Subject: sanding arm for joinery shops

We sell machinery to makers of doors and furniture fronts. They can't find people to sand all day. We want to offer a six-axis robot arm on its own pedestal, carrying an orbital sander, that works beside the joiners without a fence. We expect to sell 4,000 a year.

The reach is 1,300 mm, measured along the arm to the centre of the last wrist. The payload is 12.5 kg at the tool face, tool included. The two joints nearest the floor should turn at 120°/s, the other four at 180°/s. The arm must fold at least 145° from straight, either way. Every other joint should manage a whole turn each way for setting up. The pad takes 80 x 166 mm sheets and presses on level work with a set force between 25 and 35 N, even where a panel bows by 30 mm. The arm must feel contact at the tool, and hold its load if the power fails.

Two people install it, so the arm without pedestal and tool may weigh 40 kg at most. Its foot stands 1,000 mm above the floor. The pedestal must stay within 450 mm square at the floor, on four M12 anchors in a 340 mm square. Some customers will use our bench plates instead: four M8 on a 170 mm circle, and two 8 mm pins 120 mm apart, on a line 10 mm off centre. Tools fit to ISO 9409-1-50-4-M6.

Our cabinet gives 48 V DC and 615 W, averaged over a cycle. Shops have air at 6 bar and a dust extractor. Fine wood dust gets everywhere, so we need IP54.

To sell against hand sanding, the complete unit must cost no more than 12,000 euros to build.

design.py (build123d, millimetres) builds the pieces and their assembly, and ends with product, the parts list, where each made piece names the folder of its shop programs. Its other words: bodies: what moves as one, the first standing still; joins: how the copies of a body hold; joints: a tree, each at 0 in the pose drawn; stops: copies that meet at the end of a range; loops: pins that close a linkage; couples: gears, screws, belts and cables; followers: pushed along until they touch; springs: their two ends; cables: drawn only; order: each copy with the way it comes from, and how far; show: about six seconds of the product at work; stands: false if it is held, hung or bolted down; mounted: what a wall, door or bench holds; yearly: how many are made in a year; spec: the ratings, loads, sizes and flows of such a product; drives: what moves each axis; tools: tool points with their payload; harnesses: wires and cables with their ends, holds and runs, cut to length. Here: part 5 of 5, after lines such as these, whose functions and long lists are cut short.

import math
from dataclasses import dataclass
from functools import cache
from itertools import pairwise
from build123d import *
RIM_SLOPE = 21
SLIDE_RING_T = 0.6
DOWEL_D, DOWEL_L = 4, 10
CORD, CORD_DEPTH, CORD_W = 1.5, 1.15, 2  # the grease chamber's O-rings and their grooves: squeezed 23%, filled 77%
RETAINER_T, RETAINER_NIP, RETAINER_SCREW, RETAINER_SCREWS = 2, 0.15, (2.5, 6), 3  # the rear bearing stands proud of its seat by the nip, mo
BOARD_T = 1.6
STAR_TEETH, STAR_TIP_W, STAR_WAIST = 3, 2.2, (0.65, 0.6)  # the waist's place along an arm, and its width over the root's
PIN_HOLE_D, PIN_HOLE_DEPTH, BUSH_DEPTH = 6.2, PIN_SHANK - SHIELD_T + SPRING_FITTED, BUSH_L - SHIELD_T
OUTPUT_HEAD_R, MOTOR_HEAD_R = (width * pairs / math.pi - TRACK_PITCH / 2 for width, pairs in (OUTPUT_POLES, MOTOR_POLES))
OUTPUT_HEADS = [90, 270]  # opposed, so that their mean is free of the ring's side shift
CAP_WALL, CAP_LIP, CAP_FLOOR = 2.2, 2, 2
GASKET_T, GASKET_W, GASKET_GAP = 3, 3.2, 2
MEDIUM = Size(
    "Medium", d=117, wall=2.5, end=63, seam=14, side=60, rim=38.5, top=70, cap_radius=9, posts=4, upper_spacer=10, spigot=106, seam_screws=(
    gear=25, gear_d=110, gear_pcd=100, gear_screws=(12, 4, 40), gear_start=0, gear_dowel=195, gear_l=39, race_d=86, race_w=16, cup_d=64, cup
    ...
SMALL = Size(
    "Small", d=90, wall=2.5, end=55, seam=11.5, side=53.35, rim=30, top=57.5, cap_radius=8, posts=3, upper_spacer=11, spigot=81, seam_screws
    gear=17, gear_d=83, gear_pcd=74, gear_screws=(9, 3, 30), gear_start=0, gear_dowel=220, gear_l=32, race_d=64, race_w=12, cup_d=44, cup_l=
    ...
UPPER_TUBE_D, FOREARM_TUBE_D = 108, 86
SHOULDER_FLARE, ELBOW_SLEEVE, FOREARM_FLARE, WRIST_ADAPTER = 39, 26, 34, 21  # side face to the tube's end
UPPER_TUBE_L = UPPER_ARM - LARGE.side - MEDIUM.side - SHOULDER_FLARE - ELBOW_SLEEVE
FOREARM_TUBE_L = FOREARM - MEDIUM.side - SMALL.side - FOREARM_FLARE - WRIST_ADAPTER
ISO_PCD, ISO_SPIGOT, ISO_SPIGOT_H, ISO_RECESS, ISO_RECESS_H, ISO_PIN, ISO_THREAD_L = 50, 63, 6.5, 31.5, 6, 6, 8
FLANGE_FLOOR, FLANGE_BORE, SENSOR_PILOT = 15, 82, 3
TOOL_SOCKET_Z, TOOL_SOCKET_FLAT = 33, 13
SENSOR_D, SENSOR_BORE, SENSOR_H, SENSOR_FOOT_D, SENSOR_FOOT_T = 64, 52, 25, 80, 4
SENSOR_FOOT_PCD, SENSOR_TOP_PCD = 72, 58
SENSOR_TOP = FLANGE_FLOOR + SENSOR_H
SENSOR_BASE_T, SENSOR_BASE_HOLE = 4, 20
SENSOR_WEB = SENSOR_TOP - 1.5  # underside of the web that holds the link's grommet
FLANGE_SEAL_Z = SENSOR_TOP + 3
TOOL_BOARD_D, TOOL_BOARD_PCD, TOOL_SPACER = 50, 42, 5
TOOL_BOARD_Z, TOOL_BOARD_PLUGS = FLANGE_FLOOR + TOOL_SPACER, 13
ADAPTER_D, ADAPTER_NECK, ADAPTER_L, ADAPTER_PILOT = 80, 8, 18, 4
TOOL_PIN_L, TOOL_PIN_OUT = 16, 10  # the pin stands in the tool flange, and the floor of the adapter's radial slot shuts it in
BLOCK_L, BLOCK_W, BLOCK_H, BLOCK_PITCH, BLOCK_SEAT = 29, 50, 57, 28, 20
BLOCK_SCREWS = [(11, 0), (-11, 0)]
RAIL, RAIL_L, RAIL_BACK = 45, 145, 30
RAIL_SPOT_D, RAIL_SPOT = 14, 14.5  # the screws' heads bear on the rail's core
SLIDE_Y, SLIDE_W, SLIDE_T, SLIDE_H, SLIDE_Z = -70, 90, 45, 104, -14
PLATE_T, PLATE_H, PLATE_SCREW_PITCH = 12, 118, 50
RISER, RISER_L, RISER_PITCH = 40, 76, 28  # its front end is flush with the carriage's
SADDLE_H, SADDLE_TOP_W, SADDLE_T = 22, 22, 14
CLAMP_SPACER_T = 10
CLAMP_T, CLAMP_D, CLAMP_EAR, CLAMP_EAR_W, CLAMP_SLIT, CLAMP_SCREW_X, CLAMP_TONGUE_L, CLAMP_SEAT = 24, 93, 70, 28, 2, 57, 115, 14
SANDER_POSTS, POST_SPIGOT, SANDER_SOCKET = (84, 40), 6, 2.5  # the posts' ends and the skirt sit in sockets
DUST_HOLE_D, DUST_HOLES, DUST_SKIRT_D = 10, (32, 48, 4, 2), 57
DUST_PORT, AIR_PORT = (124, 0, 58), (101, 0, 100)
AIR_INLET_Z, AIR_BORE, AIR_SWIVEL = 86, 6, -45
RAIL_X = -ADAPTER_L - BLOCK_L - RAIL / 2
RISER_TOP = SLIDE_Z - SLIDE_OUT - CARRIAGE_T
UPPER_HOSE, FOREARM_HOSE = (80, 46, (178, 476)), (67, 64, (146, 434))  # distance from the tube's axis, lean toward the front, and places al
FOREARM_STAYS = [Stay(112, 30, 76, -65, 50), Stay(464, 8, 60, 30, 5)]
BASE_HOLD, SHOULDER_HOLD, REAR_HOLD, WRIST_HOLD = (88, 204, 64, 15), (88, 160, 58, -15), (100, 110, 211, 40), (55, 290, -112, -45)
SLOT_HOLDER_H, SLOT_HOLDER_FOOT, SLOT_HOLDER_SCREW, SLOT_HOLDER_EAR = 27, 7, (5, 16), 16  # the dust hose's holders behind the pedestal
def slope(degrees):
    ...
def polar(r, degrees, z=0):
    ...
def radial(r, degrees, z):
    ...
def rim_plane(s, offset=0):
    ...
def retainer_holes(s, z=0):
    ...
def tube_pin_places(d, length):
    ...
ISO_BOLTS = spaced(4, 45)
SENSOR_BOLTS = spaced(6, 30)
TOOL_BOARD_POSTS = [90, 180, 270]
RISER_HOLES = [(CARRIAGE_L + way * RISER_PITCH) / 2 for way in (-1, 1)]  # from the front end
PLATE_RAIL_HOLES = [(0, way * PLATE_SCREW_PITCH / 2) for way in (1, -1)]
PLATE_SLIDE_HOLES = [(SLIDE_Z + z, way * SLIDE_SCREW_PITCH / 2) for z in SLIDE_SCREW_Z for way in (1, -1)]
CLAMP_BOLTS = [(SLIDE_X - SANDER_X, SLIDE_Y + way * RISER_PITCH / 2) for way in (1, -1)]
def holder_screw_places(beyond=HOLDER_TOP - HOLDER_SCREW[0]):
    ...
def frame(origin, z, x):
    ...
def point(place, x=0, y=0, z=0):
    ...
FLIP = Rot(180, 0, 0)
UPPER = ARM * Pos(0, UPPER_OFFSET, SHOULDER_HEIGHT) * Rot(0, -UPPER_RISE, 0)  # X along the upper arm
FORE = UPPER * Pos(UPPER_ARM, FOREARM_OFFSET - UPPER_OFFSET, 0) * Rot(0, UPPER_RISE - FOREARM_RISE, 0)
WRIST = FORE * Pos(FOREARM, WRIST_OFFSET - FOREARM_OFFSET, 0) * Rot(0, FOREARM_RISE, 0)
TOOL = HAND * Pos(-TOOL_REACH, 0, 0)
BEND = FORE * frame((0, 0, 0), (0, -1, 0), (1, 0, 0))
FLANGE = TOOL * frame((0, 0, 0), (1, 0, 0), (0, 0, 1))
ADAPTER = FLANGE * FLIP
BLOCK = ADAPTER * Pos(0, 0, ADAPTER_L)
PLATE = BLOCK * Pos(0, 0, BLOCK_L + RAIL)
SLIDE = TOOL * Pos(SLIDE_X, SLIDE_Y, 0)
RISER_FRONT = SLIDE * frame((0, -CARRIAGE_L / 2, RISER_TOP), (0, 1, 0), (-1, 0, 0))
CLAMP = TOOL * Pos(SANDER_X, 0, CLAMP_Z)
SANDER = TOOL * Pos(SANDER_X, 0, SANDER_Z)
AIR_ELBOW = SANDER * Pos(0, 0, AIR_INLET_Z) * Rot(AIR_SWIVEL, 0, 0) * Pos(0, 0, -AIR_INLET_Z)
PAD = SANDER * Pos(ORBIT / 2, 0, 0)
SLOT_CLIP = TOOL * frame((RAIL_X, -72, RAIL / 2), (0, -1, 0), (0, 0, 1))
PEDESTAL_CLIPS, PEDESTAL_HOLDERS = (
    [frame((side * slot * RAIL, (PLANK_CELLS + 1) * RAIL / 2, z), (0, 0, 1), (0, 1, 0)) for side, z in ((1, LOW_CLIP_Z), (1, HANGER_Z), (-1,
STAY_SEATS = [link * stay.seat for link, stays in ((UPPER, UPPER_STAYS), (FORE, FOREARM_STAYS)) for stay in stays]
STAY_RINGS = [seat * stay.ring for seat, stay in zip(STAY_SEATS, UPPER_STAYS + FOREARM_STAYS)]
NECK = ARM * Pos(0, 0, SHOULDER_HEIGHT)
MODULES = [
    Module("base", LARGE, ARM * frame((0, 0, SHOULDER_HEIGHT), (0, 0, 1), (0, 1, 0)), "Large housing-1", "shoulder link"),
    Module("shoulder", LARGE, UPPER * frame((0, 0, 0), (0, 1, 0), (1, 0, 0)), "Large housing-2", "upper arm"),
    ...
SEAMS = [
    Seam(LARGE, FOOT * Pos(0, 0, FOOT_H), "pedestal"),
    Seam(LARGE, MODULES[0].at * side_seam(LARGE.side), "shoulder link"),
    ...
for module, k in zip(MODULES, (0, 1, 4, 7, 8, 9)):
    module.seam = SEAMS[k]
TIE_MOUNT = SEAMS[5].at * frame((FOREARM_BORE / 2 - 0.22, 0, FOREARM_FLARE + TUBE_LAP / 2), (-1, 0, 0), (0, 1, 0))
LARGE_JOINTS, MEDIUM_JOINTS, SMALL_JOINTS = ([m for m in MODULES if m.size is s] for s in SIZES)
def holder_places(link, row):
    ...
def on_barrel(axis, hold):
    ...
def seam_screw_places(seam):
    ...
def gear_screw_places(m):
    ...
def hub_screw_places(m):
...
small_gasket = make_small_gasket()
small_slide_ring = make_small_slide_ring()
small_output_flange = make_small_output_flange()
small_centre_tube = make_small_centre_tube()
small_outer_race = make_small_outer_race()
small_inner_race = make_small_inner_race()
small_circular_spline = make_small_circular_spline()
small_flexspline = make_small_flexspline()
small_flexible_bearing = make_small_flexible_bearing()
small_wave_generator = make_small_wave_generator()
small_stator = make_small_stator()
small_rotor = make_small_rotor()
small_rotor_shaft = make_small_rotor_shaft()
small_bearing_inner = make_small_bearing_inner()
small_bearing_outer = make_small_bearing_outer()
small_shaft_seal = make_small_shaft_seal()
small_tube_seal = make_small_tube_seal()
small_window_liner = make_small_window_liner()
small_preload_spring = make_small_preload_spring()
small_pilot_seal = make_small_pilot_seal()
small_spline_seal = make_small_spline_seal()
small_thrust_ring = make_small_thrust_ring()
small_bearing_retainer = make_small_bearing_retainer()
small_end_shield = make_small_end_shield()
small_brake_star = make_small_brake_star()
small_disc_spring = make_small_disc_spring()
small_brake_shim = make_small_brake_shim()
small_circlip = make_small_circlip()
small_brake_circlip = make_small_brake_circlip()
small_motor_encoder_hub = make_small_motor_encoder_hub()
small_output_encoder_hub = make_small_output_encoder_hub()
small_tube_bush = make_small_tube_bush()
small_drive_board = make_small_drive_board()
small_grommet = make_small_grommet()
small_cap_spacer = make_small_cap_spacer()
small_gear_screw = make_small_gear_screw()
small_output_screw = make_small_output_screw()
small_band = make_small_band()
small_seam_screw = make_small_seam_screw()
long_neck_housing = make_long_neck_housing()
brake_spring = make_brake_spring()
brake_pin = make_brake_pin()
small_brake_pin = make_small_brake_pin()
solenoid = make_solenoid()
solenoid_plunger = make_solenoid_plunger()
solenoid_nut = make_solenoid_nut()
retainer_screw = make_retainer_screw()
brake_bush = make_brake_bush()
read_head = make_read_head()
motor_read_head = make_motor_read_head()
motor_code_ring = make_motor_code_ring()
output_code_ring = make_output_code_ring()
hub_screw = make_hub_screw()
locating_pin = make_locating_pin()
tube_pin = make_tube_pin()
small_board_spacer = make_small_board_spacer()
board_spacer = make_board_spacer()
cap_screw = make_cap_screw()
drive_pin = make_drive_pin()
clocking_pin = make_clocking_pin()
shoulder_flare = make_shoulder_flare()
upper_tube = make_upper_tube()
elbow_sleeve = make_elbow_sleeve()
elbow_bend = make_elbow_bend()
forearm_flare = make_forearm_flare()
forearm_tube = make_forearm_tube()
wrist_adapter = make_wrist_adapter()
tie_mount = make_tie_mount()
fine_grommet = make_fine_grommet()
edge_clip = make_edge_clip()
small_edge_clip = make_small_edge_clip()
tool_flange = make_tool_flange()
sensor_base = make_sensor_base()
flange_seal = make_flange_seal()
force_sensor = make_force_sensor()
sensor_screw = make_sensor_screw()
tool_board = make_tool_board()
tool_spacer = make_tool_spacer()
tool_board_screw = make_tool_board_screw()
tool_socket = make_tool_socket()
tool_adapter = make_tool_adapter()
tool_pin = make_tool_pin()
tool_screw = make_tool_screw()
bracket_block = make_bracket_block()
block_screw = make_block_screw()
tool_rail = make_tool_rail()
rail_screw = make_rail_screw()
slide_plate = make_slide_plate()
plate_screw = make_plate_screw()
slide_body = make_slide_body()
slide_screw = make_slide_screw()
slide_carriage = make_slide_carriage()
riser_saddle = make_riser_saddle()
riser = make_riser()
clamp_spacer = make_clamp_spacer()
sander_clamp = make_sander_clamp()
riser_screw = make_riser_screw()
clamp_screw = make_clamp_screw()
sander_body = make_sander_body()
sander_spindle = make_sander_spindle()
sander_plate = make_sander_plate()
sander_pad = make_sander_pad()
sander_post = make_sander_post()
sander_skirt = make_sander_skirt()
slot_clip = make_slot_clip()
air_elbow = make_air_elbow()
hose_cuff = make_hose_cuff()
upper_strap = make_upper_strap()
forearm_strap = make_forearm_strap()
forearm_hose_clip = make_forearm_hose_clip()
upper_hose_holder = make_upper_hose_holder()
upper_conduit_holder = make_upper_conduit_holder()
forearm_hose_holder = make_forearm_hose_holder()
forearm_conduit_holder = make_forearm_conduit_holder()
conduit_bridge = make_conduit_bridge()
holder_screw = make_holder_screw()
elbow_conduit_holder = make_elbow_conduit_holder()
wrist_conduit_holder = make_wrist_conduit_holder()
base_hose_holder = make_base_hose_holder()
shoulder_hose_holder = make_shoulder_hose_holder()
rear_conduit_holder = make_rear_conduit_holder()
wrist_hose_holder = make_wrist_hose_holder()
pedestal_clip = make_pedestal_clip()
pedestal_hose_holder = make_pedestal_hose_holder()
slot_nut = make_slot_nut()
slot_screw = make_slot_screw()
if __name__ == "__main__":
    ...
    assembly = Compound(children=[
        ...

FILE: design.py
        *[at * medium_cap_spacer for m in MEDIUM_JOINTS for at in m.posts(MEDIUM.board_top)],  # Medium cap spacer
        *[at * medium_gear_screw for m in MEDIUM_JOINTS for at in gear_screw_places(m)],  # Medium gear screw
        *[at * medium_output_screw for m in MEDIUM_JOINTS for at in output_screw_places(m)],  # Medium output screw
        *[seam.at * medium_band for seam in SEAMS if seam.size is MEDIUM],  # Medium band
        *[at * medium_seam_screw for seam in SEAMS if seam.size is MEDIUM for at in seam_screw_places(seam)],  # Medium seam screw
        *[m.at * small_housing for m in SMALL_JOINTS[::2]],  # Small housing
        *[m.at * small_cap for m in SMALL_JOINTS],  # Small cap
        *[m.at * rim_plane(SMALL, (GASKET_GAP - GASKET_T) / 2).location * Pos(GASKET_GAP / 2 * slope(RIM_SLOPE), 0, 0) * small_gasket for m in SMALL_JOINTS],  # Small gasket
        *[m.output(z=-SMALL.end - SLIDE_RING_T) * small_slide_ring for m in SMALL_JOINTS],  # Small slide ring
        *[m.output() * small_output_flange for m in SMALL_JOINTS],  # Small output flange
        *[m.output() * small_centre_tube for m in SMALL_JOINTS],  # Small centre tube
        *[m.at * small_outer_race for m in SMALL_JOINTS],  # Small outer race
        *[m.output() * small_inner_race for m in SMALL_JOINTS],  # Small inner race
        *[m.at * small_circular_spline for m in SMALL_JOINTS],  # Small circular spline
        *[m.output() * small_flexspline for m in SMALL_JOINTS],  # Small flexspline
        *[m.at * small_flexible_bearing for m in SMALL_JOINTS],  # Small flexible bearing
        *[m.at * small_wave_generator for m in SMALL_JOINTS],  # Small wave generator
        *[m.at * small_stator for m in SMALL_JOINTS],  # Small stator
        *[m.at * small_rotor for m in SMALL_JOINTS],  # Small rotor
        *[m.at * small_rotor_shaft for m in SMALL_JOINTS],  # Small rotor shaft
        *[m.z(z) * small_bearing_inner for m in SMALL_JOINTS for z in (SMALL.front_bearing, SMALL.rear_bearing)],  # Small bearing inner
        *[m.z(z) * small_bearing_outer for m in SMALL_JOINTS for z in (SMALL.front_bearing, SMALL.rear_bearing)],  # Small bearing outer
        *[m.z(SMALL.seal) * small_shaft_seal for m in SMALL_JOINTS],  # Small shaft seal
        *[m.z(SMALL.skirt) * small_tube_seal for m in SMALL_JOINTS],  # Small tube seal
        *[m.at * small_window_liner for m in SMALL_JOINTS],  # Small window liner
        *[m.z(SMALL.preload) * small_preload_spring for m in SMALL_JOINTS],  # Small preload spring
        *[m.output(z=SMALL.pilot_seal) * small_pilot_seal for m in SMALL_JOINTS],  # Small pilot seal
        *[m.z(SMALL.web - CORD_DEPTH / 2) * small_spline_seal for m in SMALL_JOINTS],  # Small spline seal
        *[m.z(SMALL.shield_top) * small_thrust_ring for m in SMALL_JOINTS],  # Small thrust ring
        *[m.z(SMALL.shield_top) * small_bearing_retainer for m in SMALL_JOINTS],  # Small bearing retainer
        *[m.z(SMALL.deck) * small_end_shield for m in SMALL_JOINTS],  # Small end shield
        *[m.z(SMALL.star) * Rot(0, 0, SMALL.brake_angle + 180 / STAR_TEETH) * small_brake_star for m in SMALL_JOINTS],  # Small brake star
        *[m.z(SMALL.star_top + SMALL.disc[-1]) * turn * small_disc_spring for m in SMALL_JOINTS for turn in (FLIP, Pos())],  # Small disc spring
        *[m.z(SMALL.shim) * small_brake_shim for m in SMALL_JOINTS],  # Small brake shim
        *[m.z(SMALL.nose_clip) * small_circlip for m in SMALL_JOINTS],  # Small circlip
        *[m.z(SMALL.clip) * small_brake_circlip for m in SMALL_JOINTS],  # Small brake circlip
        *[m.hubs() * small_motor_encoder_hub for m in SMALL_JOINTS],  # Small motor encoder hub
        *[m.hubs() * small_output_encoder_hub for m in SMALL_JOINTS],  # Small output encoder hub
        *[m.output(z=-SMALL.end - SMALL.out_floor) * small_tube_bush for m in SMALL_JOINTS],  # Small tube bush
        *[m.z(SMALL.board) * small_drive_board for m in SMALL_JOINTS],  # Small drive board
        *[m.z(m.size.board) * small_grommet for m in (ELBOW, WRIST_1, WRIST_2)],  # Small grommet
        *[at * small_cap_spacer for m in SMALL_JOINTS for at in m.posts(SMALL.board_top)],  # Small cap spacer
        *[at * small_gear_screw for m in SMALL_JOINTS for at in gear_screw_places(m)],  # Small gear screw
        *[at * small_output_screw for m in SMALL_JOINTS for at in output_screw_places(m)],  # Small output screw
        *[seam.at * small_band for seam in SEAMS if seam.size is SMALL],  # Small band
        *[at * small_seam_screw for seam in SEAMS if seam.size is SMALL for at in seam_screw_places(seam)],  # Small seam screw
        MODULES[4].at * long_neck_housing,  # Long neck housing-1
        *[m.brake(m.size.deck - PIN_HOLE_DEPTH) * brake_spring for m in MODULES],  # Brake spring
        *[m.brake(m.size.shield_top) * brake_pin for m in LARGE_JOINTS + MEDIUM_JOINTS],  # Brake pin
        *[m.brake(SMALL.shield_top) * small_brake_pin for m in SMALL_JOINTS],  # Small brake pin
        *[m.brake(m.size.board_top) * solenoid for m in MODULES],  # Solenoid
        *[m.brake(m.size.board_top) * solenoid_plunger for m in MODULES],  # Solenoid plunger
        *[m.at * Pos(at) * retainer_screw for m in MODULES for at in retainer_holes(m.size, m.size.shield_top + RETAINER_T)],  # Retainer screw
        *[m.brake(m.size.deck - BUSH_DEPTH) * brake_bush for m in MODULES],  # Brake bush
        *[m.brake(m.size.board) * FLIP * solenoid_nut for m in MODULES],  # Solenoid nut
        *[m.at * Pos(polar(OUTPUT_HEAD_R, a, m.size.board)) * Rot(0, 0, a) * read_head for m in MODULES for a in OUTPUT_HEADS],  # Read head
        *[m.at * Pos(polar(MOTOR_HEAD_R, m.size.motor_head, m.size.board)) * Rot(0, 0, m.size.motor_head) * motor_read_head for m in MODULES],  # Motor read head
        *[m.z(m.size.code) * motor_code_ring for m in MODULES],  # Motor code ring
        *[m.z(m.size.code) * output_code_ring for m in MODULES],  # Output code ring
        *[at * hub_screw for m in MODULES for at in hub_screw_places(m)],  # Hub screw
        *[at * locating_pin for at in locating_pin_places()],  # Locating pin
        *[at * board_spacer for m in LARGE_JOINTS + MEDIUM_JOINTS for at in m.posts(m.size.shield_top)],  # Board spacer
        *[at * small_board_spacer for m in SMALL_JOINTS for at in m.posts(SMALL.shield_top)],  # Small board spacer
        *[at * cap_screw for m in MODULES for at in m.posts(m.size.cap_boss + CAP_FLOOR)],  # Cap screw
        *[m.output(m.size.out_pcd / 2, 0, -m.size.end - DOWEL_L / 2) * drive_pin for m in MODULES],  # Drive pin
        *[seam.at * radial(seam.size.spigot / 2 + 2.5 - DOWEL_L, 0, seam.size.collar / 2) * clocking_pin for seam in SEAMS],  # Clocking pin
        SEAMS[2].at * shoulder_flare,  # Shoulder flare-1
        SEAMS[2].at * Pos(0, 0, SHOULDER_FLARE) * upper_tube,  # Upper tube-1
        SEAMS[3].at * elbow_sleeve,  # Elbow sleeve-1
        BEND * elbow_bend,  # Elbow bend-1
        SEAMS[5].at * forearm_flare,  # Forearm flare-1
        SEAMS[5].at * Pos(0, 0, FOREARM_FLARE) * forearm_tube,  # Forearm tube-1
        SEAMS[6].at * wrist_adapter,  # Wrist adapter-1
        TIE_MOUNT * tie_mount,  # Tie mount-1
        *[at * fine_grommet for at in (WRIST_3.z(SMALL.board), FLANGE * Pos(0, 0, SENSOR_WEB))],  # Fine grommet
        *[m.clip() * edge_clip for m in LARGE_JOINTS + MEDIUM_JOINTS],  # Edge clip
        *[m.clip() * small_edge_clip for m in SMALL_JOINTS],  # Small edge clip
        *[SEAMS[2].at * Pos(0, 0, SHOULDER_FLARE) * at * FLIP * tube_pin for at in tube_pin_places(UPPER_TUBE_D, UPPER_TUBE_L)],  # Tube pin
        *[SEAMS[5].at * Pos(0, 0, FOREARM_FLARE) * at * FLIP * tube_pin for at in tube_pin_places(FOREARM_TUBE_D, FOREARM_TUBE_L)],  # Tube pin
        FLANGE * tool_flange,  # Tool flange-1
        FLANGE * sensor_base,  # Sensor base-1
        FLANGE * Pos(0, 0, FLANGE_SEAL_Z) * flange_seal,  # Flange seal-1
        FLANGE * Pos(0, 0, FLANGE_FLOOR) * force_sensor,  # Force sensor-1

        *[FLANGE * Pos(polar(pcd / 2, a, z)) * sensor_screw for pcd, z in ((SENSOR_FOOT_PCD, FLANGE_FLOOR + SENSOR_FOOT_T), (SENSOR_TOP_PCD, SENSOR_TOP + SENSOR_BASE_T)) for a in SENSOR_BOLTS],  # Sensor screw
        FLANGE * Pos(0, 0, TOOL_BOARD_Z) * tool_board,  # Tool board-1
        *[FLANGE * Pos(polar(TOOL_BOARD_PCD / 2, a, FLANGE_FLOOR)) * tool_spacer for a in TOOL_BOARD_POSTS],  # Tool spacer
        *[FLANGE * Pos(polar(TOOL_BOARD_PCD / 2, a, TOOL_BOARD_Z + BOARD_T)) * tool_board_screw for a in TOOL_BOARD_POSTS],  # Tool board screw
        FLANGE * radial(SMALL.r - 1, 0, TOOL_SOCKET_Z) * tool_socket,  # Tool socket-1
        ADAPTER * tool_adapter,  # Tool adapter-1
        ADAPTER * Pos(ISO_PCD / 2, 0, TOOL_PIN_OUT - TOOL_PIN_L) * tool_pin,  # Tool pin-1
        *[ADAPTER * Pos(polar(ISO_PCD / 2, a, ADAPTER_NECK)) * tool_screw for a in ISO_BOLTS],  # Tool screw
        BLOCK * bracket_block,  # Bracket block-1
        *[BLOCK * Pos(x, y, BLOCK_SEAT) * block_screw for x, y in BLOCK_SCREWS],  # Block screw
        TOOL * frame((RAIL_X, RAIL_BACK, 0), (0, -1, 0), (0, 0, 1)) * tool_rail,  # Tool rail-1
        *[PLATE * Pos(polar(BLOCK_PITCH / 2, a, -RAIL_SPOT)) * rail_screw for a in (90, 270)],  # Rail screw
        PLATE * Pos(0, SLIDE_Y, 0) * slide_plate,  # Slide plate-1
        *[PLATE * Pos(x, SLIDE_Y + y, RAIL_SPOT - RAIL) * FLIP * plate_screw for x, y in PLATE_RAIL_HOLES],  # Plate screw
        SLIDE * Pos(0, 0, SLIDE_Z) * slide_body,  # Slide body-1
        *[PLATE * Pos(x, SLIDE_Y + y, PLATE_T + SLIDE_T - 5) * slide_screw for x, y in PLATE_SLIDE_HOLES],  # Slide screw
        SLIDE * Pos(0, 0, RISER_TOP) * slide_carriage,  # Slide carriage-1
        *[RISER_FRONT * Pos(0, 0, z - SADDLE_T / 2) * riser_saddle for z in RISER_HOLES],  # Riser saddle
        RISER_FRONT * Pos(0, -RISER / 2, 0) * riser,  # Riser-1
        RISER_FRONT * Pos(0, -RISER - CLAMP_SPACER_T / 2, 0) * clamp_spacer,  # Clamp spacer-1
        CLAMP * sander_clamp,  # Sander clamp-1
        *[CLAMP * Pos(x, y, CLAMP_SEAT) * FLIP * riser_screw for x, y in CLAMP_BOLTS],  # Riser screw
        CLAMP * Pos(CLAMP_SCREW_X, CLAMP_EAR_W / 2, CLAMP_T / 2) * Rot(-90, 0, 0) * clamp_screw,  # Clamp screw-1
        SANDER * sander_body,  # Sander body-1
        SANDER * sander_spindle,  # Sander spindle-1
        PAD * sander_plate,  # Sander plate-1
        PAD * sander_pad,  # Sander pad-1
        *[SANDER * at * sander_post for at in GridLocations(*SANDER_POSTS, 2, 2)],  # Sander post
        SANDER * sander_skirt,  # Sander skirt-1
        SLOT_CLIP * slot_clip,  # Slot clip-1
        AIR_ELBOW * air_elbow,  # Air elbow-1
        SANDER * Pos(DUST_PORT) * Rot(0, 90, 0) * hose_cuff,  # Hose cuff-1
        *[at * upper_strap for at in holder_places(UPPER, UPPER_HOSE) + STAY_SEATS[:2]],  # Upper strap
        *[at * forearm_strap for at in holder_places(FORE, FOREARM_HOSE)],  # Forearm strap
        *[FORE * Rot(-stay.lean, 0, 0) * stay.seat * forearm_hose_clip for stay in FOREARM_STAYS],  # Forearm hose clip
        *[at * upper_hose_holder for at in holder_places(UPPER, UPPER_HOSE)],  # Upper hose holder
        *[at * forearm_hose_holder for at in holder_places(FORE, FOREARM_HOSE)],  # Forearm hose holder
        STAY_SEATS[0] * upper_conduit_holder,  # Upper conduit holder-1
        STAY_SEATS[1] * elbow_conduit_holder,  # Elbow conduit holder-1
        STAY_SEATS[2] * forearm_conduit_holder,  # Forearm conduit holder-1
        STAY_SEATS[3] * wrist_conduit_holder,  # Wrist conduit holder-1
        *[at * conduit_bridge for at in STAY_RINGS[2:]],  # Conduit bridge
        *[at * seat * holder_screw for at in STAY_RINGS[2:] for seat in holder_screw_places()],  # Holder screw
        on_barrel(NECK, BASE_HOLD) * base_hose_holder,  # Base hose holder-1
        on_barrel(NECK, SHOULDER_HOLD) * shoulder_hose_holder,  # Shoulder hose holder-1
        on_barrel(NECK, REAR_HOLD) * rear_conduit_holder,  # Rear conduit holder-1
        on_barrel(WRIST, WRIST_HOLD) * wrist_hose_holder,  # Wrist hose holder-1
        *[at * pedestal_clip for at in PEDESTAL_CLIPS],  # Pedestal clip
        *[at * pedestal_hose_holder for at in PEDESTAL_HOLDERS],  # Pedestal hose holder
        *[at * Pos(0, 0, SLOT_HOLDER_EAR) * slot_nut for at in PEDESTAL_HOLDERS],  # Slot nut
        *[at * radial(SLOT_HOLDER_FOOT, 0, SLOT_HOLDER_EAR) * slot_screw for at in PEDESTAL_HOLDERS],  # Slot screw
    ])


product = {
    "name": "Six-axis collaborative sanding arm",
    "yearly": 4000,
    "pieces": pieces,
    "bodies": bodies,
    "joins": joins,
    "joints": joints,
    "stops": stops,
    "loops": loops,
    "couples": couples,
    "followers": followers,
    "springs": springs,
    "drives": drives,
    "tools": [{"on": "Tool flange-1", "at": point(TOOL), "payload_kg": 12.5}],
    "harnesses": harnesses,
    "cables": cables,
    "order": order,
    "show": show,
    "stands": False,
    "mounted": ["Floor plate-1"],  # by four M12 floor anchors
    "spec": {
        "grams": 33500 + 4000 + 38000,
        "volts": 48,
        "watts": 615,
        "ip": 54,
        "mates": [["Tool flange-1", "PCD 50"], ["Foot-1", "PCD 170"]],
        # the payload, and a knock on the pad with the slide at its stop
        "loads": [{"on": "Tool flange-1", "newtons": 123, "way": DOWN, "at": point(TOOL)}, {"on": "Sander clamp-1", "newtons": 290, "way": UP, "at": point(CLAMP)}],
        "flows": [
            {"of": "air", "bar": 6, "in": point(AIR_ELBOW * Pos(AIR_PORT), z=-2), "out": point(SANDER, 25, 0, AIR_INLET_Z), "bore": AIR_BORE - 1},
            {"of": "air", "bar": 0.2, "in": point(PAD, 1.5 * DUST_HOLES[0], DUST_HOLES[1] / 2, 2), "out": point(SANDER * Pos(DUST_PORT), -2), "bore": 5},
        ],
    },
}
